**Kick-off: SCARA robot with built-in controller**

Machine builders buy small SCARA robots from us for assembly cells, and increasingly for training cells in technical colleges. They want one that bolts to the table and plugs into the wall, with no cabinet beside it. Plan for 3,000 a year.

**Work**
- Reach 600 mm, vertical stroke 200 mm, payload 6 kg.
- Serve a 240° sector in front, from full reach in to 200 mm from the main axis.
- Tool speed 3.5 m/s across and 0.9 m/s vertically. Turn a load of 0.01 kg m² at 1,500°/s. Repeatability 0.05 mm.
- Include a tool for smooth-topped training cubes, 40 mm high and up to 0.4 kg. It grips down to 10 mm above the table and carries a cube over 140 mm fixtures.

**Fit**
- Table: four 11 mm holes on 230 x 220 mm, bolted from below. Footprint within 280 x 280 mm; cords may project behind. Free height 900 mm. Mass 45 kg at most in all.
- Customers' tools clamp on a 20 mm round shaft end.
- At the arm: two 6 mm air lines, one 4 mm line, four outputs and six inputs at 24 V. The cell has 6 bar air.
- Mains 230 V single phase, 720 W.

**Safety and surroundings**
- Indoors, 5 to 40 °C, IP20.
- ISO 10218-1, with two-channel stop and guard door inputs. The load must not drop when power fails. If control fails at full speed with full load, mechanical stops must end the swing.

**Money**
Works cost under €3,500. Builders compare us with robots that need a cabinet, so price decides.

**Making**
We are a mid-sized automation firm with machining, sheet metal, welding, painting and assembly. Regular suppliers cover plastics, castings and forgings of all kinds, extrusions, springs, gears, circuit boards and motion components.

# The design

**What 6 kg at 600 mm asks of the joints**

1. **Load cases.** I take the second arm with its shaft as 9 kg, centred 0.45 m from the shoulder at full stretch.
   - Tilting moment at the shoulder: 9.81 x (6 x 0.6 + 9 x 0.45) = 75 N m.
   - Inertia there: 6 x 0.6² + 9 x 0.45² = 4.0 kg m², or about 4.5 with first arm and rotor.
   - About the elbow I estimate 0.83 kg m², of which the payload is 6 x 0.275² = 0.45.

2. **Arms of 325 and 275 mm.** Equal arms of 300 would raise the payload's share at the elbow to 0.54 kg m². With the elbow at 150° the tool comes in to 163 mm.

3. **Strain wave units at shoulder and elbow.** Repeatability rules out gears with backlash. Each unit's crossed roller ring is also the joint's only bearing.
   - Shoulder, size 25, 80:1: 0.95 N m x 80 x 0.7 = 53 N m rated, 137 peak. It reaches 230°/s in 4.0 x 4.5 / 137 = 0.13 s.
   - Elbow, size 20, 50:1: 0.64 x 50 x 0.7 = 22 N m rated, 56 peak. It reaches 370°/s in 6.5 x 0.83 / 56 = 0.10 s.
   - The elbow motor sits on the elbow. Its 0.9 kg adds 0.9 x 0.325² = 0.095 kg m², 2% of the shoulder's load, and saves a belt through the first arm.

**One shaft that lifts and turns**

4. **A hollow ball screw spline with two driven nuts.** A slide carrying a roll motor would lift another 0.64 kg of motor and brake. Here only the shaft, collars and tool move, and the vacuum hose enters through the shaft.
   - Lift: 0.32 N m x 54/30 x 0.9 at the nut, lead 20 mm and 0.92 efficiency give 150 N. Holding 6.8 kg takes 67 N.
   - Roll: 15:1 in two belts gives 0.32 x 15 x 0.81 = 3.9 N m. The brief's load, brought to speed in 0.1 s, takes 0.01 x 26 / 0.1 = 2.6 N m.
   - One belt stage of 15:1 from a 20-tooth pinion needs 300 teeth, a 286 mm wheel in a 132 mm arm. A low-backlash planetary gearbox could replace one stage, but the cost aim favours two belts.
   - The second roll belt is 15 mm wide, the first 9 mm: at 11 N m peak they pull about 290 and 85 N.
   - Both motors have brakes. With the screw nut alone locked, the load would wind the shaft down.

**Electronics without a cabinet**

5. **Supplies and controller over the shoulder, drives beside their motors.** With all drives in the housing, 28 motor and encoder cores would cross to the second arm. A 48 V bus with a data pair needs eight. One drive board stands in the base and three in the second arm, all alike.

6. **A conduit from the shoulder axis to just beside the elbow axis.** Its arch hardly changes as the arms swing; its contents twist, by 132 + 150 = 282° at most. Wires have 850 mm between ties (332° a metre) and hoses 930 mm (303° a metre). I expect a 6 mm hose to bear about 330, but that is a guess: the makers must give a twist life for hoses and wires, or the loops must grow.

7. **A spine behind the shoulder carries the housing.** The first arm, 48 mm thick, swings between base and housing. Stop pads on the spine's flanks meet it half a degree past the ±132° range.

**Stopping a runaway arm**

8. **Shoulder.** Top speed holds ½ x 4.5 x 4.0² = 36 J. Cellular polyurethane pads, 62 x 44 x 15 mm, stand on the spine. I estimate 11 kN at half compression. A motor that still pushes adds 137 N m x 0.077 = 10.5 J, which this force leaves out.

9. **Elbow.** It holds 17 J. The shoulder's 44 mm high pad cannot go into the 15 mm gap between the arms. A flat polyurethane buffer under the second arm works in shear instead: its steel lug meets an M10 bolt on the first arm and gives an estimated 7.5 mm at 4.6 kN, without the 56 x 0.115 = 6 J that its motor can add.

**Structure and how each family is made**

10. **First arm: closed box, A356, gravity die cast round a sand core.** With the elbow at 90°, about 27 N m twists it. An open channel with 6 mm walls has a torsion constant near 13,500 mm⁴; over 200 mm it would turn 0.015 rad and drop the tool 4 mm. Closing the box makes it about 100 times stiffer. Core holes are shut with pressed cups.

11. **Base, second arm and upper frame: A380 die castings.** At 3,000 a year the dies replace most of the milling. Walls are 2.5 to 7.5 mm with draft. The base is drawn rearward, so one core forms its rooms and a flat cover closes it.

12. **Housing and arm covers: ABS V0 mouldings,** 2.5 mm thick (2 mm under the nose). **Panels, brackets and belt plates: laser-cut sheet,** which needs no dedicated cutting tools.

13. **Nut and idler pulleys: turned from toothed 6061 bar,** so no teeth are cut in-house. Collars and motor flange are turned C45.

14. **Riser: S235 plates, welded, with a bolted top.** At the bottom of its stroke the cup is 124 mm below the robot's mounting face. A 125 mm riser puts it 1 mm above the table. A taller base casting would need a larger die.

15. **Bought:** motors, reducers, screw spline, belts, supplies, fan, ejector, fittings. The training tool is a flat 30 mm suction cup: 707 mm² x 0.06 N/mm² = 42 N.

**Order of assembly**

- Weld and mill the riser, bolt on its top, set the base on two pins.
- Lower in the shoulder motor with its flange; add reducer and first arm.
- Add the second arm's frame and the elbow motor.
- Fit the spline nut, then the idler with all three endless belts round it. Hook in both small motors, add the screw nut, tension the belts.
- Screw in the shaft; add elbow buffer, nose cover, collars and their snap rings.
- Fit drive frame, boards, their leads and user plate; then upper frame, supplies and connector panel.
- Slide the arm cover onto the conduit, then finish the wiring, test earth, brakes and stops, close the covers, fit the tool.

**Service**

- Belt tension is set in slotted plates under the arm cover.
- The base cover brings out the shoulder's drive board, the connector panel the controller.

**Check against the brief**

- Reach 600 mm, stroke 200 mm: met. Payload 6 kg: met by the drives; bearing life to be confirmed with the suppliers.
- 240° sector: met, 264°. Inner radius 200 mm: met, 163 mm, or 196 mm if the softer elbow stop named below cuts the range to 143°. Farther round, the controller ends folded moves before the nose meets the housing.
- Speed: met. Across 4.0 x 0.6 + 6.5 x 0.275 = 4.2 m/s; vertical 1.0 m/s; roll 1,800°/s.
- Repeatability 0.05 mm: to be tested.
- Training tool: met for height, from 1 to 201 mm above the table, so a 40 mm cube clears 161 mm. Grip is 11 times a 0.4 kg cube's weight; fast moves to be tested. In a full start, 4.0 x 0.6 / 0.13 = 18 m/s², a cube needs 0.4 x (9.81 + 18 / 0.5) = 18 N at a friction of 0.5. A 17 mm cup, with 13.6 N, would shed it; the 30 mm cup has 42 N, and the controller holds this tool to 18 m/s². The full 6 kg needs another tool.
- Table holes: met, four M10 threads on 230 x 220 mm under the riser. Footprint: met, 250 x 245 mm. Height: met, about 808 mm at the conduit's crown.
- Mass: met by estimate, 22 kg of robot and 18 kg of riser and tool.
- 20 mm shaft, air lines, inputs and outputs: met, with two 6 mm lines, one of 4 mm, six inputs and four outputs. The training tool uses one 6 mm line and one output.
- Mains 230 V: met, both supplies take 100 to 240 V. 720 W: to be tested, as a continuous load and in bursts, since (600 + 60) W of supplies at about 92% efficiency draw 717 W. The drive supply can give 900 W for 3 s, about 1,040 W from the mains in all. So the controller plans its moves within 600 W of drive power, which lengthens hard starts, and keeps the axes' peaks apart.
- 5 to 40 °C: to be tested; 100 W in 4 l/s of air warms it by 21 K, so to 61 °C at worst, and the supplies' full output at that heat is to be confirmed before release. IP20: to be tested.
- ISO 10218-1 and two-channel inputs: provided, to be assessed.
- No drop without power: met for the shaft; a full load needs 0.12 and 0.014 N m of the brakes' 0.32 each. Met for the training tool while the cell's air lasts: a normally closed vacuum valve would lose its supply too and let a cube fall, so the ejector is a normally open one, which sucks without current. Its output is switched on to let go. If the compressor stops too, the cube falls in time: an air tank behind a check valve must be added to the ejector's feed, and the buyer asked how long his air lasts.
- Mechanical stops: missed, and to be tested once mended. A full-speed shoulder blow may take the spine's root past yield, so the base is inspected afterwards. The root must be thickened until 11 kN, plus what the motor adds, leaves it below yield with margin; by how much is to be worked out. An elbow overrun can reach the housing's cover, and with the load lowered may take the elbow's roller ring past its static rating. The upper frame needs a padded rail that catches the second arm first, and the elbow's buffer must start sooner, though past 143°, and give more softly; both are to be sized for a full-speed blow under motor torque. The model still lacks the thicker root, the rail and the softer buffer; all three must be made before release. A lift overrun could shift a collar that is only clamped, so a snap ring in the shaft backs each. The rings take up 3 mm at each end, which leaves the cushions 4 and 5 mm beyond the stroke. Downward the training cup meets the table first. The roll has no stop.
- Cost €3,500: not costed; parts and labour must be priced before release. Belts for the roll, die castings, four like drive boards, two like small motors and laser-cut sheet serve it.

design.py (build123d, millimetres) builds the pieces and their assembly, and ends with product, the parts list, where each made piece names the folder of its shop programs. Its other words: bodies: what moves as one, the first standing still; joins: how the copies of a body hold; joints: a tree, each at 0 in the pose drawn; couples: gears, screws, belts and cables; order: each copy with the way it comes from, and how far; show: about six seconds of the product at work; stands: false if it is held, hung or bolted down; mounted: what a wall, door or bench holds; yearly: how many are made in a year; spec: the ratings, loads, sizes and flows of such a product; drives: what moves each axis; tools: tool points with their payload; unit: two parts of one bought reducer or screw; harnesses: wires and cables with their ends, holds and runs, cut to length; tolerances: datums, sizes and fits that matter, by piece. Part 1 of 4:

FILE: design.py
"""Four-axis SCARA robot with built-in controller: 600 mm reach, 200 mm stroke, 6 kg payload, on its riser."""
import math
from collections import namedtuple
from functools import cache

from build123d import *


UP, DOWN, FORWARD, BACK = (0, 0, 1), (0, 0, -1), (0, -1, 0), (0, 1, 0)
PITCH = {3: 0.5, 4: 0.7, 5: 0.8, 6: 1, 8: 1.25, 10: 1.5}  # ISO 261 coarse
CLEARANCE = {3: 3.4, 4: 4.5, 5: 5.5, 6: 6.6, 8: 9, 10: 11}  # ISO 273 medium
TAP_DRILL = {3: 2.5, 4: 3.3, 5: 4.2, 6: 5, 8: 6.8, 10: 8.5}
NUTS = {4: (7, 3.2), 5: (8, 4.7)}  # ISO 4032: across flats, height
DRILL_POINT = 140
CLINCH_HOLE, STANDOFF_HOLE = 5.4, 4.2
LEAD_IN = 0.5
EDGE_BREAK = 0.3  # cut edges that a hand meets are broken by the chamfer mill, or in the vibratory finisher, and are drawn sharp
DIAMOND_PLAY, CLOSE_POSITION = 0.02, 0.03

# A set of like holes: kind is drill, tap or ream; spots are their mouths, and way points into the metal.
Holes = namedtuple("Holes", "kind d spots way depth blind", defaults=[False])


def polar(radius, angle, x=0):
    return (x + radius * math.cos(math.radians(angle)), radius * math.sin(math.radians(angle)))


def bolt_circle(d, count, start=0, x=0):
    return [polar(d / 2, start + 360 * k / count, x) for k in range(count)]


def grid(xs, ys):
    return [(x, y) for x in xs for y in ys]


def both(size, about=0):
    return (about - size, about + size)


def level(spots, z):
    return [(x, y, z) for x, y in spots]


def lean(length, angle):
    return length * math.tan(math.radians(angle))


# ---- Axes. Heights of the robot's pieces count from its mounting face; x of an arm runs along it.
ARM1_LENGTH, ARM2_LENGTH = 325, 275
SHOULDER_RANGE, ELBOW_RANGE, STROKE, ROLL_RANGE = 132, 150, 200, 360
SHOULDER_ANGLE, ELBOW_ANGLE, LIFT_DOWN = -56, 91, 10
SHOULDER_RATIO, ELBOW_RATIO, LEAD = 80, 50, 20
STOCK, ROOT_R, LOW_ROOT_R = 0.6, 1.5, 0.8  # on the die castings: what is left for machining, and the radii of inside corners and of those at low steps

# ---- Riser
RISER_WIDTH, RISER_DEPTH, RISER_HEIGHT = 250, 245, 125
RISER_TOP, RISER_SIDE = 15, 20
RISER_END, RISER_SETBACK = 6, 0.5  # the welded ends stand back, so that only the sides bear
RISER_WALL = RISER_HEIGHT - RISER_TOP
RISER_SIDE_X, RISER_BOLT_Y = (RISER_WIDTH - RISER_SIDE) / 2, 110
RISER_BOLTS = grid(both(RISER_SIDE_X), both(RISER_BOLT_Y))

# ---- Bought drives: strain wave units of sizes 25 and 20, servomotors with 60 and 40 mm flanges
Reducer = namedtuple("Reducer", "flange flange_t body length circle pilot output output_circle screw cup seal motor_gap")
SIZE25 = Reducer(107, 10, 86, 40, 96, 67, 64, 50, 6, 63, 70, 15)
SIZE20 = Reducer(93, 9, 72, 38, 82, 56, 54, 42, 5, 51, 60, 9)
REDUCER_BOLTS, REDUCER_CLOCK, REDUCER_PILOT, OUTPUT_SEAT = 8, 22.5, 3, 2
SEAL_CORD, SEAL_GROOVE, SEAL_WIDTH = 1.5, 1.2, 2
Frame = namedtuple("Frame", "square corners flange_t pilot pilot_t circle screws shaft shaft_length rotor")
FRAME60 = Frame(60, 80, 7, 50, 3, 70, 4, 14, 30, 30)
FRAME40 = Frame(40, 54, 5, 30, 2.5, 46, 2, 8, 25, 20)
MOTOR_SEAL_D = FRAME60.pilot + 2 * SEAL_WIDTH  # an O-ring round each large motor's pilot keeps the grease in
SHOULDER_STATOR, ELBOW_STATOR, SMALL_STATOR, BRAKE_LENGTH, ENCODER_LENGTH = 80, 60, 52, 33, 20
MOTOR_FLAT, MOTOR_SOCKET, ENCODER_SOCKET = 3.5, 5, -7
WAVE_KEY, WAVE_WALL = (5, 12), 2.5  # DIN 6885 A

# ---- Base
BASE_HALF, BASE_FRONT, BASE_REAR, BASE_TOP = 63, -63, 147, 189
BASE_KNEE, BASE_TOE, BASE_CORNER, KNEE_BLEND = 143, -38, 6, 150
ORIGIN_PAD, ORIGIN_PAD_Z, ORIGIN_TICK = (22, 6, 0.8), 185, 2
BASE_WALL, BASE_ROOF, LONG_DRAFT = 4.5, 7, 0.7
FOOT_HALF, FOOT_FRONT, FOOT_REAR, FOOT_THICK, FOOT_CORNER = 85, -50, 130, 8, 10
FOOT_RAIL, FOOT_RELIEF, FOOT_LAND, FOOT_DRAFT, FOOT_STOCK, FOOT_TRIM_R = 63, 3, 66.5, 0.52, 0.27, 8
FOOT_Y, FOOT_SQUARE = 35, 150
FOOT_BOLTS = grid(both(FOOT_SQUARE / 2), both(FOOT_SQUARE / 2, FOOT_Y))
FOOT_WASHER = (8.4, 16, 1.6)  # ISO 7089
FOOT_DOWELS, FOOT_DOWEL, FOOT_DOWEL_SUNK = grid(both(FOOT_SQUARE / 2), [FOOT_Y]), (6, 16), 9
# The wedges behind the shoulder: distance of a flank from the axis, half widths of nose and heel, and the top
Wedge = namedtuple("Wedge", "flank nose half top")
SPINE_ANGLE, SPINE_TOP, SPINE_WALL, PLINTH_WALL, SPINE_ROOT_R = 41.5, 256, 7.5, 6, 2.5
PLINTH, SPINE = Wedge(61.5, 8, BASE_HALF, 200), Wedge(74.5, 4.5, 49.5, SPINE_TOP + STOCK / 2)  # the spine stands back for the stop pads and their stroke
SPINE_SCREWS, CABLE_WAY, CABLE_WAY_AT = [(0, 109), *grid(both(26), [141])], 20, (0, 131)
ROOF_RIB_X, ROOF_RIB, ROOF_RIB_BOTTOM, ROOF_RIB_KNEE = 29, 3, 160, 95
BASE_COVER_SCREWS = grid(both(60.5), (30, 168))  # x, z
RING_D, RING_TOP, RING_SPIGOT = 112, 200, 84
# The first arm's flank meets a pad on the spine at 132.5 degrees. The 36 J of top speed with 6 kg press it in by 4.4 degrees, 51% in the mean, with 11 kN;
# metal would meet at 139.3 degrees. Size, backing sheet, place along the flank and height, and the studs
STOP_PAD, PAD_BACKING, PAD_AT, PAD_STUDS, PAD_STUD = (62, 44, 15), 1.5, (101.5, 226), grid([2], both(12)), 15

# ---- Base cover and what it carries (x, z)
BASE_COVER_T = 2
GLAND_AT, FILTER_AT, BASE_BOARD_AT, BASE_EARTHS = (34, 30), (-22, 48), (0, 125), [(34, 68), (46, 150)]
EARTH_WASHER, EARTH_NUT, EARTH_LUG = 0.5, NUTS[4][1], 0.8
FILTER_SIZE, FILTER_EARS, FILTER_TABS = (44, 40, 26), 28, 12

# ---- First arm
ARM1_BOTTOM, ARM1_TOP, ARM1_ROOT_R, ARM1_TIP_R, ARM1_EDGE = 203, 251, 58, 52, 3
ARM1_WALL, ARM1_SKIN, ARM1_DRAFT, WELL_DRAFT, ARM1_FILLET, ARM1_STOCK = 7, 6, 1.5, 2.5, 3, 1.5  # a closed box round a sand core
ARM1_PARTING = ARM1_BOTTOM - ARM1_STOCK  # the underside is faced, as the datum of both reducers' seats
SHOULDER_FACE, ELBOW_FACE, SHOULDER_WEB, ELBOW_WEB, HEAD_WELL = RING_TOP + SIZE25.length, 224, 4.5, 7, 11
FLANGE_WELL, FLANGE_WELL_TOP, SHOULDER_WELL, ELBOW_WELL, CAP_WELL = SIZE25.flange + 2.5, 218, SIZE25.body + 7.5, SIZE20.body + 9, 76
CORE_HOLES, CORE_PLUG, PLUG_PRESS = grid((100, 210), [0]), (36, 5, 1), 0.08  # diameter, depth and sheet of the cups that close the core's prints
CAP_D, CAP_T, CAP_CIRCLE = 96, 1.5, 87

# ---- Upper housing
HOUSING_HALF, HOUSING_FRONT, HOUSING_BOTTOM, HOUSING_TOP = 64, -62, 262, 452
HOUSING_BROW, HOUSING_EAVE, HOUSING_REAR = 66, (144, 404), 152
HOUSING_DRAFT, HOUSING_CORNER, HOUSING_EDGE, COVER_WALL = 0.6, 4, 1.5, 2.5
COVER_FILLET, BOSS_FILLET = 1.5, 0.7  # inside corners of the moulded covers, between walls and at the roots of bosses, rims and steps
BROW_BLEND, HOUSING_NOTCH, REAR_SLOT, REAR_SLOTS = 14, (20, 2), (2.5, 6), grid([140.5], (368, 384))
HOUSING_SLOT = (44, -40)  # half width and front of the opening over the panel
VENT_SIZE, VENT_PITCH, VENT_START, VENT_ROWS = (6.5, 6), 10, -43, ((434, 12), (424, 13))
LAMP_PITCH, LAMP_ROWS, LAMP_HOLE = 13, ((436, 2), (424, 4)), 3.5
STATUS_LAMPS = [((k - 1) * LAMP_PITCH, z) for z, count in LAMP_ROWS for k in range(count)]
HOUSING_SCREWS, HOUSING_SIDE_SCREW = grid(both(51), (-42, 40)), (124, 288)
BLOCK_HALF, BLOCK_FRONT, BLOCK_REAR, TRAY_TOP = 66, 96, 158, 280
TRAY_HALF, TRAY_FRONT, TRAY_FLOOR, TRAY_WALL, CAST_DRAFT = 60.5, -58.5, 267, 3.5, 1
POWER_LAMP_AT, POWER_LAMP_HOLE = (28, 42), 16.2

# ---- Steel chassis and supplies in the upper housing
SHEET, BEND_R = 1.5, 2
PANEL_HALF, PANEL_FRONT, PANEL_REAR, PANEL_TOP = 58.5, -50, 140, HOUSING_TOP - COVER_WALL
PANEL_BROW, PANEL_EAVE = 63.5, 402
PANEL_PATH = [(PANEL_FRONT, PANEL_TOP - SHEET / 2), (PANEL_BROW, PANEL_TOP - SHEET / 2), (PANEL_REAR - SHEET / 2, PANEL_EAVE),
              (PANEL_REAR - SHEET / 2, TRAY_TOP + SHEET / 2), (BLOCK_REAR - 1, TRAY_TOP + SHEET / 2)]
PANEL_FEET, PANEL_SCREWS = grid(both(36), [150]), grid(both(32), [-32])
BRACKET_HALF, BRACKET_Y = 44, -41
BRACKET_PATH = [(-54, TRAY_FLOOR + SHEET / 2), (BRACKET_Y - SHEET / 2, TRAY_FLOOR + SHEET / 2),
                (BRACKET_Y - SHEET / 2, PANEL_TOP - 1.5 * SHEET), (-25, PANEL_TOP - 1.5 * SHEET)]
BRACKET_FEET = grid(both(36), [-50])
DRIVE_SUPPLY, DRIVE_SUPPLY_Z, DRIVE_SUPPLY_SCREWS = (76, 127, 35), 336, grid(both(32), both(58))  # 3 x 5 inch
LOGIC_SUPPLY, LOGIC_SUPPLY_Y, RESISTOR, RESISTOR_Y, UNIT_EARS = (80, 50, 28), 32, (80, 24, 14), 78, 46
PANEL_EARTHS, SUPPLY_SOCKET_X, SUPPLY_SOCKET_Y = [(-32, 42), (30, -14)], 26, 48
# A fan in the panel's slope blows 4 l/s in, which leave by the vents and the base: 100 W warm them by 21 K. The drive supply has a fan of its own
FAN, FAN_T, FAN_BORE, FAN_HUB, FAN_AT, FAN_SCREWS, GRILLE_SLOT, GRILLE_PITCH = 50, 15, 47, 22, (0, 14), grid(both(20), both(20)), 4.5, 6.5

# ---- Boards
BOARD_T, BOARD_HOLE = 1.6, 3.2
DRIVE_BOARD, DRIVE_BOARD_HOLES = (70, 70), grid(both(31), (-31, 15))
DRIVE_SOCKETS, DRIVE_SOCKET_Y = {"bus in": -25.5, "bus out": -8.2, "motor": 7.6, "encoder": 20.4, "release": 30.2}, 28.7
DRIVE_PEGS = [(x + aside, DRIVE_SOCKET_Y + 1.7) for name, x in DRIVE_SOCKETS.items() for aside in (both(2.35) if "bus" in name else [0])]  # Micro-Fit 43045
CONTROL_BOARD, CONTROL_BOARD_Z = (108, 108), 341
CONTROL_BOARD_HOLES = grid(both(50), (-50, 0, 50))
LAMP_BOARD, LAMP_BOARD_AT, LAMP_BOARD_HOLES = (66, 28), (6.5, 428), [(-29, 0), (29, 0)]
STANDOFF, LAMP_STANDOFF, LAMP_SOCKET_AT = 8, 12, (0, -9)
DSub = namedtuple("DSub", "flange screws shell cut_out")
DSUB15, DSUB25 = DSub(39.2, 33.3, 24.7, (28.8, 11.4)), DSub(53, 47, 38.4, (42.5, 11.4))  # IEC 60807-3, set from behind
PLUG_SHELL = (9.2, 26.1, 5.9)  # outside of a DA-15 plug, IEC 60807-3
PANEL_DSUBS = {"stop": DSUB25, "pendant": DSUB15}
# Rear sockets: x, height above the board's middle, and the panel's cut-out
SOCKETS = {"stop": (-21.5, -18, *DSUB25.cut_out), "pendant": (28.5, -18, *DSUB15.cut_out), "lan": (39.5, 19, 23, 18), "usb": (35, -1, 15.6, 13.6),
           "inputs 1": (-22, 47.5, 41, 9), "inputs 2": (22, 47.5, 41, 9), "outputs": (-14, -3.5, 56, 9)}
PANEL_POSTS = [spot for name, size in PANEL_DSUBS.items() for spot in grid(both(size.screws / 2, SOCKETS[name][0]), [SOCKETS[name][1]])]
CONTROL_PEGS = PANEL_POSTS + grid([SOCKETS["lan"][0] + 3.7], both(5.7, SOCKETS["lan"][1]))
# Nets of the inner plugs, from pin 1
BUS_PINS = ["+48V", "GND", "+24V", "BUS_A", "+48V", "GND", "ENABLE", "BUS_B"]
MOTOR_PINS, ENCODER_PINS, RELEASE_PINS = ["PE", "+24V", "BRAKE", "U", "V", "W"], ["+5V", "GND", "ENC_A", "ENC_B"], ["BRAKE", "GND"]
HAND_PINS = ["+24V_IO", "GND", *(f"OUT{k}" for k in range(1, 5)), "+24V_IO", "GND", *(f"IN{k}" for k in range(1, 7))]
LAMP_PINS = ["+3V3", *(f"LAMP{k}" for k in range(1, 7))]
FAN_PINS, THERMOSTAT_PINS, POWER_LAMP_PINS = ["+24V", "GND", "FAN_TACHO"], ["CHAIN1", "COOL"], ["LAMP_FEED", "COIL"]

# ---- Second arm: its plan is a rear and a nose circle joined by flat arcs
ARM2_REAR_R, ARM2_NOSE_R, ARM2_NOSE_X, ARM2_SIDE_R = 63, 59, 277, 2000
ARM2_BOTTOM, ARM2_PARTING, ARM2_RIM, ARM2_DRAFT, ARM2_EDGE = 266, 315, 318, 1.5, 7
ARM2_WALL, RIB, ARM2_FLOOR, ELBOW_SEAT = 4, 3, 270, ELBOW_FACE + SIZE20.length
SKIRT_R, SKIRT_BOTTOM, ELBOW_SPOT, ELBOW_MOTOR_FACE = 51, 254, 16, ELBOW_SEAT + SIZE20.motor_gap
HOOD_INSET, HOOD_DRAFT, HOOD_BOTTOM, HOOD_TOP = 4.4, 2.5, 315, 459
NOSE_TOP, NOSE_SLOPE, NOSE_ROUND, NOSE_REAR, TURRET_BLEND = 383, 12, 30, 170, 8
HOOD_RIDGE, HOOD_FLANK, HOOD_CREASE, HOOD_BLEND = 36, 66, 6, 4
HOOD_RIDGE_SIDE = [(-70, 300), (-70, 440), (-38, HOOD_TOP), (180, HOOD_TOP), (346, 300)]  # x, z at the ridge's edges
HOOD_DROP, HOOD_SWEEP = 33, 105  # the flanks fall and sweep back by this much
TURRET_D, TURRET_TOP, TURRET_STEP, TURRET_LEDGE, TURRET_ROOT, TURRET_DRAFT, COLLAR_WAY = 47, 415, 402, 1, 360, 3, 41
HOOD_SLOT = (25, 128, 48)
HOOD_SCREWS = grid((-14, 170), both(22))
HOOD_LUGS, HOOD_LUG, HOOD_LUG_Z, HOOD_LUG_TOP = grid((40, 270), both(1)), (10, 16), 323, 329  # x and side; width and reach from the outside
RIB_TOP, COAT = HOOD_BOTTOM - 2, 0.1
BLUE_HALF, BLUE_REAR, BLUE_STEP, BLUE_WALL = 47, 150, 258, 2
BLUE_CONE = [(42.5, BLUE_STEP), (41.5, 253), (29, 241), (28, 227)]
BLUE_FILLET, BLUE_EDGE = 1, 2  # inside and outside, where the floor meets the walls
BLUE_SCREWS = grid((165, 232), both(30))
EJECTOR, EJECTOR_X, EJECTOR_Z, EJECTOR_SCREWS = (44, 36, 21), 149, 287, both(9)
EJECTOR_GRIP, EJECTOR_PORTS = 15, ((6, -6), (4, 14))

# ---- Elbow stop. Under the second arm a buffer of polyurethane, 85 Shore A, carries a steel lug, whose tongue meets a bolt on the first arm at 150.5 degrees.
# The 17 J of top speed with 6 kg shear the buffer until the tongue has given 7.5 mm, or 6.6 degrees, with 4.6 kN
ELBOW_STOP_R, OVERTRAVEL, STOP_BOLT, STOP_HEAD, STOP_BOSS = 66, 0.5, (10, 16), 16, (22, 15)  # ISO 4762
BUFFER_X, BUFFER_LENGTH, BUFFER_WIDTH, BUFFER_CORNER = 111, 70, 76, 10
BUFFER_T, BUFFER_LAND = 8, 1  # the mould shuts on this rim of the plates
STOP_LUG_T, TONGUE_WIDTH, TONGUE_TIP, TONGUE_CORNER, TONGUE_ROOT_R = 4, 28, 56, 3, 8
BACKING_T, BACKING_WIDTH, BACKING_PLAY, BACKING_SEAT = 2, 113, 0.25, ARM2_BOTTOM + STOCK
BUFFER_SCREWS, BUFFER_BOSS = grid(both(14.5, BUFFER_X), both(49)), (10, 7)
BUFFER_TOP = BACKING_SEAT - BACKING_T
STOP_ANGLE = ELBOW_RANGE + OVERTRAVEL + math.degrees(math.asin((STOP_HEAD + TONGUE_WIDTH) / 2 / ELBOW_STOP_R))
ELBOW_STOPS = [polar(ELBOW_STOP_R, a, ARM1_LENGTH) for a in both(STOP_ANGLE)]

# ---- Belts, 3 mm pitch (3GT)
BELT_PITCH, BELT_LINE, BELT_BACK = 3, 0.38, 1.2
GROOVE_DEPTH, GROOVE_ROOT_R, GROOVE_FLANK_R, GROOVE_TIP_R = 1.14, 0.85, 1.52, 0.25  # 3GT
Belt = namedtuple("Belt", "small large length width z")
LIFT_BELT, ROLL_BELT_1, ROLL_BELT_2 = Belt(30, 54, 426, 9, 310.5), Belt(20, 75, 390, 9, 277), Belt(20, 80, 330, 15, 291)


def pulley_d(teeth):
    return round(teeth * BELT_PITCH / math.pi - 2 * BELT_LINE, 2)


def belt_centres(belt):
    straight = belt.length - (belt.small + belt.large) * BELT_PITCH / 2
    step = (belt.large - belt.small) * BELT_PITCH / math.pi
    return round((straight + math.sqrt(straight ** 2 - 2 * step ** 2)) / 4, 1)


IDLER_X = ARM2_LENGTH - belt_centres(ROLL_BELT_2)
ROLL_MOTOR_X = IDLER_X - belt_centres(ROLL_BELT_1)
LIFT_MOTOR_X = ARM2_LENGTH - belt_centres(LIFT_BELT)
PLATE_T, PLATE_LENGTH, PLATE_SLOT_X, PLATE_TRAVEL = 4, 42, 13, 3
DECK, DECK_Y, LOW_DECK, LOW_DECK_Y, POST_D = 324, 45, 294, 26.5, 8
DECK_POSTS = grid((*both(PLATE_SLOT_X, LIFT_MOTOR_X), *both(PLATE_SLOT_X, IDLER_X)), both(DECK_Y))
LOW_POSTS = grid(both(PLATE_SLOT_X, ROLL_MOTOR_X), both(LOW_DECK_Y))
MOTOR_PULLEY_FACE, FLANGE_T, FLANGE_D = 11, 1, {20: 22, 30: 32}
PRESS, WHEEL_PRESS = 0.01, 0.03
IDLER_BOTTOM, IDLER_TOP, IDLER_FLANGE = 309, 345, (54, 5)
IDLER_BEARING = (10, 22, 6)  # 6900
IDLER_HUB, PINION_TOP, IDLER_SHOULDER = (280, 289.5), 307, 13

# ---- Ball screw spline 2020, and the tool
SHAFT_D, SHAFT_BORE, SHAFT_BOTTOM, SHAFT_TOP, SHAFT_FLAT = 20, 14, 172, 578, 9
NUT_SEAT, NUT_FLANGE, NUT_FLANGE_T, NUT_CIRCLE = 56, 72, 6, 64
SPLINE_SEAT, SPLINE_NUT, SPLINE_CIRCLE = 279, (43.5, 232, 295), 34
SCREW_SEAT, SCREW_NUT, SCREW_CIRCLE = 336, (39, 320, 368), 31
TOWER_X, TOWER_Y, TOWER_SPAN, NUT_PLATE_T, NUT_PLATE_R = 238, 41, 24, 8, 39
TOWER_SCREWS, TOWER_DOWELS = grid(both(TOWER_SPAN / 2, TOWER_X), both(TOWER_Y)), grid([TOWER_X], both(TOWER_Y))
PULLEY_WEB, DOWEL_SUNK = 5, 5.5
COLLAR_D, COLLAR_T, COLLAR_SLIT, COLLAR_SCREW_X, COLLAR_SEAT = 36, 10, 1.5, 14, 4
LOWER_COLLAR, UPPER_COLLAR, CUSHION_T = 204, 565, 3
SNAP_RING, SNAP_GROOVE = (19, 26, 1.2), 1.3  # a crescent behind each collar: bore, outside and thickness, and its groove's width
ADAPTER_D, ADAPTER_NECK, ADAPTER_BOTTOM, ADAPTER_STEP, ADAPTER_TOP = 28, 18, 119, 160, 200.5
ADAPTER_SCREW_Z, ADAPTER_SCREW_ANGLES = 186, (0, -90)
STEM_BOTTOM, CUP_BOTTOM, TOOL_CLOCK = 80, 66, -35

# ---- Drive brackets and user plate on the second arm
SIDE_X, SIDE_Y, SIDE_HALF, SIDE_T, SIDE_TAB = 80, 32, 84, 2, 14
SIDE_TABS, SIDE_WEB, SIDE_BOARDS, SIDE_BOARD_Z = (-77, 0, 77), (330, 392), both(36), 368
USER_TOP, USER_T, USER_SPAN, USER_HALF, USER_NUT_Y = 453.5, 2, (-21, 177), 32, 21.5
SIDE_PATH = [(DECK_Y + 6, DECK + SIDE_T / 2), (SIDE_Y, DECK + SIDE_T / 2), (SIDE_Y, USER_TOP - USER_T - SIDE_T / 2),
             (USER_NUT_Y - 6.5, USER_TOP - USER_T - SIDE_T / 2)]
# A channel across each end closes the two brackets to a box
BRACE_X, BRACE_Z, BRACE_HEIGHT, BRACE_SCREW_Z, BRACE_LEG = 94, 396, 76, 31, 22
BRACE_PATH = [(-SIDE_Y - SIDE_T, BRACE_LEG), *grid(both(SIDE_Y + SIDE_T), [0]), (SIDE_Y + SIDE_T, BRACE_LEG)]
BRACE_SCREWS = grid(SIDE_TABS[::2], both(BRACE_SCREW_Z, BRACE_Z))
SIDE_POSTS = grid([SIDE_X + x for x in SIDE_TABS], both(DECK_Y))
USER_SCREWS = grid((SIDE_X + SIDE_TABS[0], SIDE_X + SIDE_TABS[-1]), both(USER_NUT_Y))
CONDUIT_X, BUTTON_X, HAND_SOCKET_X, ARM_EARTH_AT, DRIVER_HOLE = HOOD_SLOT[0], 60, 122, (-12, 0), 5
ARM_PORTS = [(6, (82, -12)), (6, (82, 12)), (4, (98, 0))]
PANEL_PORTS = [(tube, (x, -25)) for tube, x in ((6, -24), (6, 24), (4, 0))]
CONDUIT_D, FITTING_D, FITTING_HEIGHT, FITTING_THREAD = 33, 45, 32, 32  # M32 x 1.5
FITTING_NECK, FITTING_SOCKET, LOCK_NUT, PORT_OUTSIDE, PORT_INSIDE, TOOL_FITTING = 9, 18, 4, 14, 12, 14
JACK_POST, HAND_PLUG_EAR, HAND_PLUG_TOP, TIE_MOUNT = 4, 7, 34, 4.6
HAND_SOCKET_BACK, BUTTON_BACK, BUTTON_TABS, LAMP_BACK, EAR_T = 6, 19, 4, 22, 2
JACK_POSTS = grid([HAND_SOCKET_X], both(DSUB15.screws / 2))
# The wires are tied to the tongue of a bracket under each conduit fitting's lock nut. That in the housing reaches aside, to the far end of a twist loop.
TIE_RING, TIE_TONGUE, TIE_WAIST, TIE_END, BUNDLE_D, LOOP_CLOCK = 42, 12, (8, 5), 6, 8, -120
TIE_PATH = [(0, -SHEET / 2), (-24, -SHEET / 2), (-24, -12), *grid([-10], (-12, -27))]
LOOP_PATH = [(0, -SHEET / 2), *grid([-52], (-SHEET / 2, -56))]


def side_arc_centre():
    """Centre of the second arm's flank on +y, which touches the rear and the nose circle."""
    rear, nose = ARM2_SIDE_R - ARM2_REAR_R, ARM2_SIDE_R - ARM2_NOSE_R
    x = (rear ** 2 - nose ** 2 + ARM2_NOSE_X ** 2) / (2 * ARM2_NOSE_X)
    return Vector(x, -math.sqrt(rear ** 2 - x ** 2))


def flank_face(x, side, z, inset, angle):
    """The plane that touches a flank of the second arm, which lies so far inside its plan and leans out by the angle."""
    centre = side_arc_centre()
    turn = math.asin((x - centre.X) / ARM2_SIDE_R)
    out = Vector(math.sin(turn), side * math.cos(turn))
    spot = Vector(centre.X, side * centre.Y, z) + out * (ARM2_SIDE_R - inset + lean(z - ARM2_PARTING, angle))
    return Plane(spot, (-out.Y, out.X, 0), out - Vector(0, 0, lean(1, angle)))


def slope_face():
    """The outside of the connector panel's slope, at its middle."""
    top, eave = (Vector(0, *p) for p in PANEL_PATH[1:3])
    out = Vector(1, 0, 0).cross(eave - top).normalized()
    return Plane((top + eave) / 2 + out * SHEET / 2, (1, 0, 0), out)


def pad_face(side):
    """A flank of the spine, under the middle of its stop pad."""
    along, out = (Vector(side * x, y) for x, y in (polar(1, SPINE_ANGLE), polar(1, SPINE_ANGLE - 90)))
    return Plane(along * PAD_AT[0] - out * SPINE.flank + Vector(0, 0, PAD_AT[1]), along, out)


PAD_FACES = [pad_face(side) for side in both(1)]
EJECTOR_FACE, SLOPE_FACE = flank_face(EJECTOR_X, -1, EJECTOR_Z, 0, ARM2_DRAFT), slope_face()
HOOD_SEATS = [flank_face(x, side, HOOD_LUG_Z, HOOD_INSET, -HOOD_DRAFT) for x, side in HOOD_LUGS]
LUG_FACES = [seat.offset(-COVER_WALL - COAT) for seat in HOOD_SEATS]
LUG_X = HOUSING_HALF - COVER_WALL - 0.3
SIDE_SCREW_X = HOUSING_HALF - lean(HOUSING_SIDE_SCREW[1] - HOUSING_BOTTOM, HOUSING_DRAFT)

# ---- Holes that the machines drill, by piece
SHOULDER_BOLTS = bolt_circle(SIZE25.circle, REDUCER_BOLTS, REDUCER_CLOCK)
ELBOW_BOLTS = bolt_circle(SIZE20.circle, REDUCER_BOLTS, REDUCER_CLOCK)
SHOULDER_OUTPUT = bolt_circle(SIZE25.output_circle, REDUCER_BOLTS)
ELBOW_OUTPUT = bolt_circle(SIZE20.output_circle, REDUCER_BOLTS, 0, ARM1_LENGTH)
MOTOR60_BOLTS, MOTOR40_BOLTS = bolt_circle(FRAME60.circle, 4, 45), bolt_circle(FRAME40.circle, 4, 45)
CAP_SCREWS, NUT_BOLTS = bolt_circle(CAP_CIRCLE, 4, 45), bolt_circle(NUT_CIRCLE, 6, 30, ARM2_LENGTH)
RISER_SIDE_HOLES = [Holes("tap", 10, [(x, RISER_WALL, RISER_SIDE / 2) for x in both(RISER_BOLT_Y)], FORWARD, 18, True),
                    Holes("tap", 10, [(x, 0, RISER_SIDE / 2) for x in both(RISER_BOLT_Y)], BACK, 18, True)]  # for the table's bolts
RISER_TOP_HOLES = [Holes("drill", CLEARANCE[10], level(RISER_BOLTS, RISER_TOP), DOWN, RISER_TOP),
                   Holes("tap", 8, [(x, y - FOOT_Y, RISER_TOP) for x, y in FOOT_BOLTS], DOWN, RISER_TOP),
                   Holes("ream", FOOT_DOWEL[0], [(x, y - FOOT_Y, RISER_TOP) for x, y in FOOT_DOWELS], DOWN, FOOT_DOWEL_SUNK + 0.5, True)]
BASE_HOLES = [Holes("drill", CLEARANCE[8], level(FOOT_BOLTS, 0), UP, FOOT_THICK),
              Holes("ream", FOOT_DOWEL[0], level(FOOT_DOWELS, 0), UP, FOOT_THICK),
              Holes("tap", 5, level(SHOULDER_BOLTS, BASE_TOP), DOWN, BASE_ROOF + 1),
              Holes("tap", 5, level(SPINE_SCREWS[:1], SPINE_TOP), DOWN, 9.5, True),
              Holes("tap", 5, level(SPINE_SCREWS[1:], SPINE_TOP), DOWN, BASE_ROOF + 1),
              Holes("drill", CABLE_WAY, [(*CABLE_WAY_AT, SPINE_TOP)], DOWN, SPINE_TOP - PLINTH.top + PLINTH_WALL),
              Holes("tap", 4, [(x, BASE_REAR, z) for x, z in BASE_COVER_SCREWS], FORWARD, 8, True),
              *(Holes("drill", CLEARANCE[5], [tuple(face.from_local_coords(spot)) for spot in PAD_STUDS], tuple(-face.z_dir), SPINE_WALL) for face in PAD_FACES)]
RING_HOLES = [Holes("drill", CLEARANCE[5], level(SHOULDER_BOLTS, BASE_TOP - RING_TOP), UP, RING_TOP - BASE_TOP),
              Holes("tap", 4, level(MOTOR60_BOLTS, -SIZE25.motor_gap), UP, 8.2, True)]
ARM1_HOLES = [Holes("drill", CLEARANCE[6], level(SHOULDER_OUTPUT, SHOULDER_FACE + SHOULDER_WEB), DOWN, SHOULDER_WEB),
              Holes("drill", CLEARANCE[5], level(ELBOW_OUTPUT, ELBOW_FACE), DOWN, ELBOW_WEB),
              Holes("tap", 4, level(CAP_SCREWS, ARM1_TOP), DOWN, 8, True),
              Holes("tap", STOP_BOLT[0], level(ELBOW_STOPS, ARM1_TOP), DOWN, STOP_BOSS[1]),
              Holes("tap", 4, [(ARM1_LENGTH + x, y, ARM1_BOTTOM) for x, y in CAP_SCREWS], UP, 8, True)]
TRAY_HOLES = [Holes("drill", CLEARANCE[5], level(SPINE_SCREWS, SPINE_TOP), UP, HOUSING_BOTTOM - SPINE_TOP),
              Holes("tap", 4, level([*BRACKET_FEET, *grid(both(UNIT_EARS), (LOGIC_SUPPLY_Y, RESISTOR_Y))], HOUSING_BOTTOM), UP, TRAY_FLOOR - HOUSING_BOTTOM),
              Holes("tap", 4, level(PANEL_FEET, TRAY_TOP), DOWN, 8, True),
              *(Holes("tap", 4, [(side * LUG_X, *HOUSING_SIDE_SCREW)], (-side, 0, 0), 7) for side in both(1))]
ARM2_HOLES = [Holes("drill", CLEARANCE[5], level(ELBOW_BOLTS, ELBOW_SEAT), UP, SIZE20.motor_gap + STOCK),
              Holes("tap", 4, level(MOTOR60_BOLTS, ELBOW_SEAT), UP, SIZE20.motor_gap + STOCK),
              Holes("tap", 4, level(NUT_BOLTS, ARM2_BOTTOM), UP, SPLINE_SEAT - ARM2_BOTTOM + STOCK),
              Holes("tap", 3, level(BLUE_SCREWS, ARM2_BOTTOM), UP, 5, True),
              Holes("tap", 5, level(BUFFER_SCREWS, BACKING_SEAT), UP, ARM2_FLOOR + BUFFER_BOSS[1] - BACKING_SEAT),
              Holes("tap", 4, level([*DECK_POSTS, *SIDE_POSTS], DECK), DOWN, 9, True),
              Holes("tap", 4, level(LOW_POSTS, LOW_DECK), DOWN, 9, True),
              Holes("tap", 4, level(TOWER_SCREWS, SCREW_SEAT), DOWN, 9, True),
              Holes("ream", 4, level(TOWER_DOWELS, SCREW_SEAT), DOWN, 6, True),
              Holes("tap", 3, [tuple(EJECTOR_FACE.from_local_coords((0, y, 0))) for y in EJECTOR_SCREWS], tuple(-EJECTOR_FACE.z_dir), ARM2_WALL + 0.5),
              *(Holes("tap", 4, [tuple(face.origin)], tuple(-face.z_dir), 8.5) for face in LUG_FACES)]
NUT_PLATE_HOLES = [Holes(kind, d, [(x - ARM2_LENGTH, y, NUT_PLATE_T) for x, y in spots], DOWN, NUT_PLATE_T)
                   for kind, d, spots in (("drill", CLEARANCE[4], TOWER_SCREWS), ("ream", 4, TOWER_DOWELS), ("tap", 4, NUT_BOLTS))]
PLATE_HOLES = [Holes("tap", 4, level(MOTOR40_BOLTS, PLATE_T), DOWN, PLATE_T)]
COLLAR_HOLES = [Holes("drill", CLEARANCE[4], [(COLLAR_SCREW_X, COLLAR_SEAT, COLLAR_T / 2)], FORWARD, COLLAR_SEAT),
                Holes("tap", 4, [(COLLAR_SCREW_X, -COLLAR_SLIT / 2, COLLAR_T / 2)], FORWARD, 13)]
ADAPTER_HOLES = [Holes("tap", 4, [(*polar(ADAPTER_D / 2, a), ADAPTER_SCREW_Z - ADAPTER_BOTTOM)], (*polar(-1, a), 0), 5) for a in ADAPTER_SCREW_ANGLES]
DRIVE_SUPPLY_HOLES = Holes("tap", 3, level(DRIVE_SUPPLY_SCREWS, 0), UP, 6, True)


def dsub_holes(size):
    return Holes("tap", 3, level(grid([0], both(size.screws / 2)), 0), DOWN, 5.5)


def set_screw_hole(teeth):
    radius = pulley_d(teeth) / 2
    return Holes("tap", 3, [(radius, 0, MOTOR_PULLEY_FACE / 2)], (-1, 0, 0), radius - MOTOR_FLAT)


# ---- Features that many pieces share; each works on the part being built
def round_sketch(d, spots=((0, 0),)):
    with BuildSketch() as sketch:
        with Locations(*spots):
            Circle(d / 2)
    return sketch.sketch


def box_sketch(x0, x1, y0, y1, radius=0):
    with BuildSketch() as sketch:
        with Locations(((x0 + x1) / 2, (y0 + y1) / 2)):
            Rectangle(abs(x1 - x0), abs(y1 - y0))
        if radius:
            fillet(sketch.vertices(), radius)
    return sketch.sketch


def window_sketch(width, height, spots=((0, 0),), radius=0):
    with BuildSketch() as sketch:
        with Locations(*spots):
            Rectangle(width, height)
        if radius:
            fillet(sketch.vertices(), radius)
    return sketch.sketch


def slot_sketch(start, end, width):
    along = Vector(end) - Vector(start)
    with BuildSketch() as sketch:
        with Locations(Vector(start) + along / 2):
            SlotCenterToCenter(along.length, width, rotation=math.degrees(math.atan2(along.Y, along.X)))
    return sketch.sketch


def key_sketch(width, length, z=0):
    return slot_sketch(*grid([0], both((length - width) / 2, z)), width)


def hex_sketch(across_flats):
    with BuildSketch() as sketch:
        RegularPolygon(across_flats / 2, 6, major_radius=False)
    return sketch.sketch


def polygon_sketch(points):
    area = sum(a[0] * b[1] - b[0] * a[1] for a, b in zip(points, [*points[1:], points[0]]))
    with BuildSketch() as sketch:
        Polygon(*(points if area > 0 else points[::-1]), align=None)
    return sketch.sketch


def mirrored(points):
    """A half outline on +x, closed by its mirror image."""
    return [*points, *((-x, y) for x, y in reversed(points))]


def link_sketch(r0, r1, length):
    """Two circles, length apart along x, and the tangents between them."""
    angle = math.degrees(math.acos((r0 - r1) / length))
    with BuildSketch() as sketch:
        with BuildLine():
            ThreePointArc(polar(r0, angle), (-r0, 0), polar(r0, -angle))
            Line(polar(r0, -angle), polar(r1, -angle, length))
            ThreePointArc(polar(r1, -angle, length), (length + r1, 0), polar(r1, angle, length))
            Line(polar(r1, angle, length), polar(r0, angle))
        make_face()
    return sketch.sketch


def pad(sketch, start, end, draft=0, plane=Plane.XY, mode=Mode.ADD):
    """Extrudes a sketch from one level of the plane to another; with draft it narrows on the way."""
    faces = [plane.offset(start) * face for face in sketch.faces()]
    way = plane.z_dir * math.copysign(1, end - start)
    faces = [face if face.normal_at().dot(way) > 0 else -face for face in faces]
    return extrude(faces, abs(end - start), dir=way, taper=draft, mode=mode)


def pocket(sketch, start, end, draft=0, plane=Plane.XY):
    return pad(sketch, start, end, draft, plane, Mode.SUBTRACT)


def cast_pad(sketch, start, end, angle, mode=Mode.ADD):
    """An upright pad whose drafted sides are true planes and cones, which fillets can run along."""
    for outline in sketch.faces():
        with BuildPart(mode=Mode.PRIVATE) as prism:
            pad(outline, start, end)
            draft([face for face in prism.faces() if abs(face.normal_at().Z) < 0.5], Plane((0, 0, start), z_dir=UP if end > start else DOWN), angle)
        add(prism.part, mode=mode)


def sharp_edges(part, inside=True):
    """The edges at which a solid's faces meet in an inside corner, or else in an outside one."""
    sides = {}
    for face in part.faces():
        for edge in face.edges():
            sides.setdefault(edge, []).append(face.normal_at(edge.position_at(0.5)))
    turns = {edge: normals[0].cross(normals[-1]).dot(edge.tangent_at(0.5)) for edge, normals in sides.items()}
    return [edge for edge, turn in turns.items() if (-turn if inside else turn) > 0.2]


def circles_at(part, z):
    return part.edges().filter_by(GeomType.CIRCLE).filter_by(lambda edge: abs(edge.arc_center.Z - z) < 0.01)


def chamfered(corners):
    """A turned outline of (radius, z) corners; a third number breaks that corner."""
    points = []
    for before, corner, after in zip([corners[-1], *corners], corners, [*corners[1:], corners[0]]):
        if len(corner) == 2:
            points.append(corner)
            continue
        for other in (before, after):
            share = corner[2] / math.dist(corner[:2], other[:2])
            points.append(tuple(a + (b - a) * share for a, b in zip(corner[:2], other[:2])))
    return points


def turned(corners, x=0, mode=Mode.ADD):
    return revolve(Pos(x, 0) * (Plane.XZ * polygon_sketch(chamfered(corners))), Axis((x, 0, 0), UP), mode=mode)


def pilot_drill(holes):
    """Diameter of the drill that comes first, and the depth of its full diameter."""
    d = {"drill": holes.d, "tap": TAP_DRILL.get(holes.d), "ream": holes.d - (0.2 if holes.d < 13 else 0.25)}[holes.kind]
    beyond = {"drill": 0, "tap": 3 * PITCH.get(holes.d, 0), "ream": 1}[holes.kind]
    return d, holes.depth + beyond * holes.blind


def drilled(*sets):
    for holes in sets:
        d, depth = pilot_drill(holes)
        outline = [(0, -0.5), (holes.d / 2, -0.5), (holes.d / 2, holes.depth)]
        outline += [(d / 2, holes.depth), (d / 2, depth), (0, depth + lean(d / 2, 90 - DRILL_POINT / 2))] if holes.blind else [(0, depth)]
        hole = turned(outline, mode=Mode.PRIVATE)
        with Locations(*(Plane(spot, z_dir=holes.way) for spot in holes.spots)):
            add(hole, mode=Mode.SUBTRACT)


def bored(d, mouth, floor, x=0, lead_in=LEAD_IN):
    """A machined seat with a lead-in at its mouth."""
    inward = math.copysign(lead_in, floor - mouth)
    turned([(0, mouth), (d / 2 + lead_in, mouth), (d / 2, mouth + inward), (d / 2, floor), (0, floor)], x, Mode.SUBTRACT)


def bent_sketch(path, thickness):
    """The section of a bent sheet about its middle line."""
    with BuildSketch() as sketch:
        with BuildLine():
            FilletPolyline(*path, radius=BEND_R + thickness / 2)
        trace(line_width=thickness)
    return sketch.sketch


def toothed_section(teeth):
    """The section of 3GT pulley bar: each groove has a round root, arched flanks and rounded tips."""
    tip, mirror_y = pulley_d(teeth) / 2, lambda spot: Vector(spot.X, -spot.Y)
    root = Vector(tip - GROOVE_DEPTH + GROOVE_ROOT_R, 0)  # root, flank and crest are the centres of the arcs on +y
    flank = Vector(tip, -math.sqrt((GROOVE_FLANK_R - GROOVE_ROOT_R) ** 2 - (tip - root.X) ** 2))
    within, apart = tip - GROOVE_TIP_R, GROOVE_FLANK_R + GROOVE_TIP_R
    crest = (flank.normalized() * within).rotate(Axis.Z, math.degrees(math.acos((flank.length ** 2 + within ** 2 - apart ** 2) / (2 * flank.length * within))))
    low, high = (flank + (centre - flank).normalized() * GROOVE_FLANK_R for centre in (root, crest))
    land = crest.normalized() * tip
    corners = [*map(mirror_y, (land, high, low)), low, high, land, mirror_y(land).rotate(Axis.Z, 360 / teeth)]
    radii = (-GROOVE_TIP_R, GROOVE_FLANK_R, GROOVE_ROOT_R, GROOVE_FLANK_R, -GROOVE_TIP_R, -tip)
    with BuildLine(mode=Mode.PRIVATE) as tooth:
        for start, end, radius in zip(corners, corners[1:], radii):
            RadiusArc(start, end, radius)
    with BuildSketch() as section:
        make_face([edge.rotate(Axis.Z, (k + 0.5) * 360 / teeth) for k in range(teeth) for edge in tooth.edges()])
    return section.sketch


# ---- Riser
def riser_side_blank(stock):
    with BuildPart() as blank:
        pad(box_sketch(*both(RISER_DEPTH / 2), -stock, RISER_WALL + stock), 0, RISER_SIDE)
    return blank.part


def make_riser_side():
    with BuildPart() as side:
        add(riser_side_blank(0))
        drilled(*RISER_SIDE_HOLES)
    return side.part


def make_riser_end():
    with BuildPart() as end:
        pad(box_sketch(*both(RISER_WIDTH / 2 - RISER_SIDE), RISER_SETBACK, RISER_WALL - RISER_SETBACK), 0, RISER_END)
    return end.part


def make_riser_top():
    with BuildPart() as top:
        pad(window_sketch(RISER_WIDTH, RISER_DEPTH, radius=2), 0, RISER_TOP)
        drilled(*RISER_TOP_HOLES)
    return top.part


# ---- Base: a die casting that is drawn along y and open at the rear
def base_grow(y):
    return lean(y - BASE_FRONT, LONG_DRAFT)


def base_plan(half, rear):
    return polygon_sketch(mirrored([(half + base_grow(y), y) for y in (BASE_FRONT - 1, rear)]))


def base_wedge(size, rear):
    apex = size.flank / math.cos(math.radians(SPINE_ANGLE))
    with BuildPart() as wedge:
        pad(polygon_sketch(mirrored([(x, apex + lean(x, SPINE_ANGLE)) for x in (size.nose, FOOT_HALF)])), BASE_KNEE, size.top + 5)
        pad(base_plan(size.half, rear), BASE_KNEE, size.top + 5, mode=Mode.INTERSECT)
        fillet(wedge.edges().filter_by(Axis.Z).filter_by(lambda e: e.center().Y < rear - 0.1 and abs(e.center().X) < BASE_HALF), 3)
        split(bisect_by=Plane((0, apex, size.top), z_dir=(0, -lean(1, LONG_DRAFT), 1)), keep=Keep.BOTTOM)
    return wedge.part


def wedge_room(size, wall):
    return base_wedge(Wedge(size.flank + wall, size.nose - wall / 4, size.half - wall, size.top - wall), BASE_REAR + 1)


def base_column(wall, roof, rear):
    """The column, or with walls the room inside it."""
    front, half, top, floor = BASE_FRONT + wall, BASE_HALF - wall, BASE_TOP + 0.3 - roof, FOOT_RELIEF + wall
    with BuildPart() as column:
        side = [(front, top), (front, BASE_KNEE), (BASE_TOE + wall, floor), (rear, floor - base_grow(rear) + base_grow(BASE_TOE)), (rear, top + base_grow(rear))]
        pad(polygon_sketch(side), -FOOT_HALF, FOOT_HALF, plane=Plane.YZ)
        fillet(column.edges().filter_by(Axis.X).sort_by_distance((0, front, BASE_KNEE))[0], KNEE_BLEND)
        pad(base_plan(half, rear), 0, SPINE_TOP, mode=Mode.INTERSECT)
        fillet([e for e in column.edges() if e.center().Y < BASE_TOE + wall and abs(e.center().X) > half - 1], BASE_CORNER - wall * 0.8)
    return column.part


def roof_ribs():
    """They carry a blow on the spine forward to the shoulder's bearing."""
    root = ROOF_RIB / 2 + lean(BASE_REAR - BASE_FRONT, FOOT_DRAFT)
    with BuildPart() as ribs:
        for x in both(ROOF_RIB_X):
            pad(box_sketch(*both(root, x), ROOF_RIB_BOTTOM, PLINTH.top), -BASE_FRONT, -BASE_REAR - 1, FOOT_DRAFT, Plane.XZ)
        rise = [(ROOF_RIB_KNEE, ROOF_RIB_BOTTOM), (BASE_REAR + 1, ROOF_RIB_BOTTOM), (BASE_REAR + 1, BASE_TOP)]  # over the drive board's plugs
        pocket(polygon_sketch(rise), -FOOT_HALF, FOOT_HALF, plane=Plane.YZ)
    return ribs.part


def base_room():
    with BuildPart() as room:
        add([base_column(BASE_WALL, BASE_ROOF + 1, BASE_REAR + 1), wedge_room(PLINTH, PLINTH_WALL)])
        add(roof_ribs(), mode=Mode.SUBTRACT)
        ribs = window_sketch(*[POST_D + 2 * base_grow(BASE_REAR)] * 2, BASE_COVER_SCREWS)
        pocket(ribs, -BASE_FRONT, -BASE_REAR - 1, LONG_DRAFT, Plane.XZ)  # ribs that take the cover's screws
    return room.part


def spine_room():
    with BuildPart() as room:
        add(wedge_room(SPINE, SPINE_WALL))
        split(bisect_by=Plane((0, BASE_REAR, PLINTH.top + 0.5), z_dir=(0, lean(1, 2 * LONG_DRAFT), 1)))
    return room.part

@cache
def base_casting():
    with BuildPart() as base:
        spread = lean(BASE_REAR - FOOT_FRONT, FOOT_DRAFT)
        sections = []
        for y, grow in ((FOOT_FRONT, 0), (BASE_REAR, spread)):
            relief = FOOT_RELIEF - base_grow(y) + base_grow(BASE_TOE)
            half = [(FOOT_RAIL - grow, relief), (FOOT_RAIL - grow, -FOOT_STOCK), (FOOT_HALF + grow, -FOOT_STOCK), (FOOT_HALF + grow, FOOT_THICK + FOOT_STOCK + grow)]
            sections.append(Plane.XZ.offset(-y) * polygon_sketch(mirrored(half)))
        loft(sections, ruled=True)  # foot on two rails
        fillet([e for e in base.edges().filter_by(Axis.Z) if e.center().Y < 0 and abs(e.center().X) > FOOT_HALF - 1], FOOT_CORNER)
        fillet(sharp_edges(base.part), LOW_ROOT_R)
        add([base_column(0, 0, BASE_REAR), base_wedge(PLINTH, BASE_REAR), base_wedge(SPINE, BASE_REAR)])
        add([base_room(), spine_room()], mode=Mode.SUBTRACT)
        fillet([edge for edge in sharp_edges(base.part) if edge.center().Z > PLINTH.top], SPINE_ROOT_R)
        fillet(sharp_edges(base.part), ROOT_R)
        width, height, proud = ORIGIN_PAD
        for side in both(1):  # the shoulder's origin is read at the tick between these pads
            pad(box_sketch(side * ORIGIN_TICK / 2, side * width / 2, *both(height / 2, ORIGIN_PAD_Z)), -BASE_FRONT, proud - BASE_FRONT, 10, Plane.XZ)
        fillet(sharp_edges(base.part), LOW_ROOT_R)
    return base.part


def make_base():
    with BuildPart() as base:
        add(base_casting())
        pocket(window_sketch(400, 400), 0, -10)
        pocket(window_sketch(400, 400), SPINE_TOP, SPINE_TOP + 10)
        for side in both(1):
            pocket(box_sketch(side * FOOT_LAND, side * (FOOT_HALF + 10), FOOT_FRONT - 1, BASE_REAR + 1), FOOT_THICK, FOOT_THICK + 6)  # bolt lands
            pocket(box_sketch(side * FOOT_LAND, side * (FOOT_HALF + 20), FOOT_REAR, BASE_REAR + 20, FOOT_TRIM_R), -1, FOOT_THICK + 1)
        pocket(round_sketch(RING_D + 1), BASE_TOP, BASE_TOP + 5)
        bored(RING_SPIGOT, BASE_TOP, ROOF_RIB_BOTTOM - 1)
        drilled(*BASE_HOLES)
    return base.part


# ---- First arm: a closed box between two hubs, gravity die cast round a sand core
def first_arm_room():
    floor, ceiling = ARM1_BOTTOM + ARM1_SKIN, ARM1_TOP - ARM1_SKIN
    with BuildSketch() as plan:
        add(link_sketch(ARM1_ROOT_R - ARM1_WALL, ARM1_TIP_R - ARM1_SKIN, ARM1_LENGTH))
        for x, hub in ((0, FLANGE_WELL + 2 * ARM1_SKIN), (ARM1_LENGTH, 2 * ARM1_TIP_R - 6)):
            add(round_sketch(hub, [(x, 0)]), mode=Mode.SUBTRACT)
        fillet(plan.vertices().filter_by(lambda v: abs(v.Y) > 1), 2 * ARM1_FILLET)
    with BuildPart() as room:
        pad(plan.sketch, floor, ceiling, ARM1_DRAFT)
        (x, y), (width, depth) = ELBOW_STOPS[1], STOP_BOSS
        cast_pad(box_sketch(x - width / 2, ARM1_LENGTH, *both(y + width / 2), width / 2), ceiling, ARM1_TOP - depth, WELL_DRAFT, Mode.SUBTRACT)
        fillet(sharp_edges(room.part, inside=False), ARM1_FILLET)
    return room.part


def core_prints(end):
    with BuildPart() as prints:
        cast_pad(round_sketch(CORE_PLUG[0] - 2 * ARM1_STOCK, CORE_HOLES), ARM1_BOTTOM + ARM1_SKIN, end, WELL_DRAFT)
    return prints.part


@cache
def first_arm_outside():
    """What the die's two halves form."""
    with BuildPart() as arm:
        pad(link_sketch(ARM1_ROOT_R, ARM1_TIP_R, ARM1_LENGTH), ARM1_PARTING, ARM1_TOP, ARM1_DRAFT)
        fillet(arm.edges().group_by(Axis.Z)[-1], ARM1_EDGE)
        for d, x, mouth, floor in ((FLANGE_WELL, 0, ARM1_PARTING, FLANGE_WELL_TOP), (SHOULDER_WELL, 0, FLANGE_WELL_TOP, SHOULDER_FACE - OUTPUT_SEAT),
                                   (ELBOW_WELL, ARM1_LENGTH, ARM1_TOP, ELBOW_FACE + OUTPUT_SEAT), (CAP_WELL, ARM1_LENGTH, ARM1_PARTING, ELBOW_FACE - ELBOW_WEB - ARM1_STOCK)):
            cast_pad(round_sketch(d, [(x, 0)]), mouth, floor, WELL_DRAFT, Mode.SUBTRACT)
        fillet(sharp_edges(arm.part), ARM1_FILLET)
    return arm.part


def first_arm_casting():
    with BuildPart() as arm:
        add(first_arm_outside())
        add([first_arm_room(), core_prints(ARM1_PARTING)], mode=Mode.SUBTRACT)
    return arm.part


def make_first_arm():
    with BuildPart() as arm:
        add(first_arm_casting())
        pocket(window_sketch(800, 200), ARM1_BOTTOM, ARM1_PARTING)
        pocket(round_sketch(HEAD_WELL, SHOULDER_OUTPUT), ARM1_TOP, SHOULDER_FACE + SHOULDER_WEB)
        bored(SIZE25.output, SHOULDER_FACE - OUTPUT_SEAT, SHOULDER_FACE)
        bored(SIZE20.output, ELBOW_FACE + OUTPUT_SEAT, ELBOW_FACE, ARM1_LENGTH)
        pocket(round_sketch(SIZE20.output + 2, [(ARM1_LENGTH, 0)]), ARM1_BOTTOM, ELBOW_FACE - ELBOW_WEB)
        for x, _ in CORE_HOLES:
            bored(CORE_PLUG[0], ARM1_BOTTOM, ARM1_BOTTOM + ARM1_SKIN, x)
        drilled(*ARM1_HOLES)
    return arm.part


def make_arm_cap():
    with BuildPart() as cap:
        pad(round_sketch(CAP_D), 0, CAP_T)
        pocket(round_sketch(CLEARANCE[4], CAP_SCREWS), 0, CAP_T)
    return cap.part


# ---- Upper housing: a cast tray on the spine, under a moulded cover
def tray_window():
    return round_sketch(CABLE_WAY + 4, [CABLE_WAY_AT])


@cache
def upper_frame_casting():
    with BuildPart() as tray:
        cast_pad(box_sketch(*both(TRAY_HALF), TRAY_FRONT, BLOCK_FRONT + 10, 4), TRAY_TOP, HOUSING_BOTTOM, 1.5)
        cast_pad(box_sketch(*both(BLOCK_HALF), BLOCK_FRONT, BLOCK_REAR, 3.5), TRAY_TOP, SPINE_TOP - STOCK, 1.5)
        cast_pad(box_sketch(*both(TRAY_HALF - TRAY_WALL), TRAY_FRONT + 2.5, BLOCK_FRONT, 3), TRAY_TOP, TRAY_FLOOR, 2.5, Mode.SUBTRACT)
        cast_pad(box_sketch(*both(BLOCK_HALF - TRAY_WALL), BLOCK_FRONT + TRAY_WALL, BLOCK_REAR - TRAY_WALL, 3), TRAY_TOP, HOUSING_BOTTOM, 2.5, Mode.SUBTRACT)
        lug_y, lug_z = HOUSING_SIDE_SCREW
        for side in both(1):
            cast_pad(box_sketch(side * (LUG_X - 6), side * (BLOCK_HALF - 2), *both(POST_D / 2, lug_y)), TRAY_TOP, HOUSING_BOTTOM, -CAST_DRAFT)
        for x, y in PANEL_FEET:
            pad(box_sketch(*both(POST_D / 2 + 0.5, x), y - POST_D / 2 - 0.5, BLOCK_REAR - 0.6, 2), HOUSING_BOTTOM, TRAY_TOP, CAST_DRAFT)
        cast_pad(round_sketch(POST_D - 1, [*PANEL_FEET, *grid(both(LUG_X - 2), [lug_y])]), SPINE_TOP - STOCK, HOUSING_BOTTOM - 2.5, 5, Mode.SUBTRACT)  # cores under the bosses
        fillet(sharp_edges(tray.part), ROOT_R)
        for side in both(1):  # lugs for the cover's side screws
            pad(box_sketch(side * (LUG_X - 6), side * (LUG_X + lean(lug_z - TRAY_TOP, CAST_DRAFT)), *both(POST_D / 2, lug_y)), TRAY_TOP, lug_z + 6, CAST_DRAFT)
        fillet(ShapeList(sharp_edges(tray.part)).filter_by(Axis.Y), ROOT_R)
        pocket(tray_window(), HOUSING_BOTTOM, SPINE_TOP - STOCK, 4)
    return tray.part


def make_upper_frame():
    with BuildPart() as tray:
        add(upper_frame_casting())
        pocket(window_sketch(400, 400), SPINE_TOP, SPINE_TOP - 5)
        drilled(*TRAY_HOLES)
    return tray.part


def housing_body(wall):
    """The upper cover's outside, or with a wall its room, which is open below and at the rear."""
    eave_y, eave_z = HOUSING_EAVE
    fall = (HOUSING_TOP - eave_z) / (eave_y - HOUSING_BROW)
    under = wall * math.hypot(1, fall)
    with BuildPart() as body:
        plan = box_sketch(*both(HOUSING_HALF - wall), HOUSING_FRONT + wall, HOUSING_REAR + 20, HOUSING_CORNER + 2 - wall)
        pad(plan, HOUSING_BOTTOM, HOUSING_TOP - wall, HOUSING_DRAFT)
        slope = [(y, HOUSING_TOP - under - (y - HOUSING_BROW) * fall) for y in (HOUSING_BROW - 10, HOUSING_REAR + 30)]
        pocket(polygon_sketch([*slope, (slope[1][0], slope[0][1])]), -80, 80, plane=Plane.YZ)
        back = [(HOUSING_REAR, HOUSING_BOTTOM), (2 * eave_y - HOUSING_REAR, 2 * eave_z - HOUSING_BOTTOM)]
        pocket(polygon_sketch([*back, (200, back[1][1]), (200, HOUSING_BOTTOM)]), -80, 80, plane=Plane.YZ)
        brow, eave = (body.edges().filter_by(Axis.X).sort_by_distance((0, *corner))[0] for corner in ((HOUSING_BROW, HOUSING_TOP), HOUSING_EAVE))
        if wall:
            fillet(brow, BROW_BLEND - wall)
            fillet([e for e in sharp_edges(body.part, inside=False) if e.center().Z > eave_z], COVER_FILLET)
        else:
            fillet([brow, eave], BROW_BLEND)
            fillet([e for e in sharp_edges(body.part, inside=False) if e.center().Z > HOUSING_BOTTOM + 1], HOUSING_EDGE)
    return body.part


def housing_side_holes():
    vents = [(VENT_START + k * VENT_PITCH, z) for z, count in VENT_ROWS for k in range(count)]
    with BuildSketch() as holes:
        add(window_sketch(*VENT_SIZE, vents, 0.8))
        add(window_sketch(*REAR_SLOT, REAR_SLOTS, 0.8))
        add(round_sketch(CLEARANCE[4] + 0.5, [HOUSING_SIDE_SCREW]))
    return holes.sketch


def housing_top_holes():
    half, front = HOUSING_SLOT
    with BuildPart() as holes:
        pad(box_sketch(-half - 1, half + 1, front - 1, 200, 6), HOUSING_EAVE[1] - 10, HOUSING_TOP + 1, 1)
        pad(round_sketch(CLEARANCE[4] + 0.5, HOUSING_SCREWS), PANEL_TOP - 1, HOUSING_TOP + 1)
    return holes.part
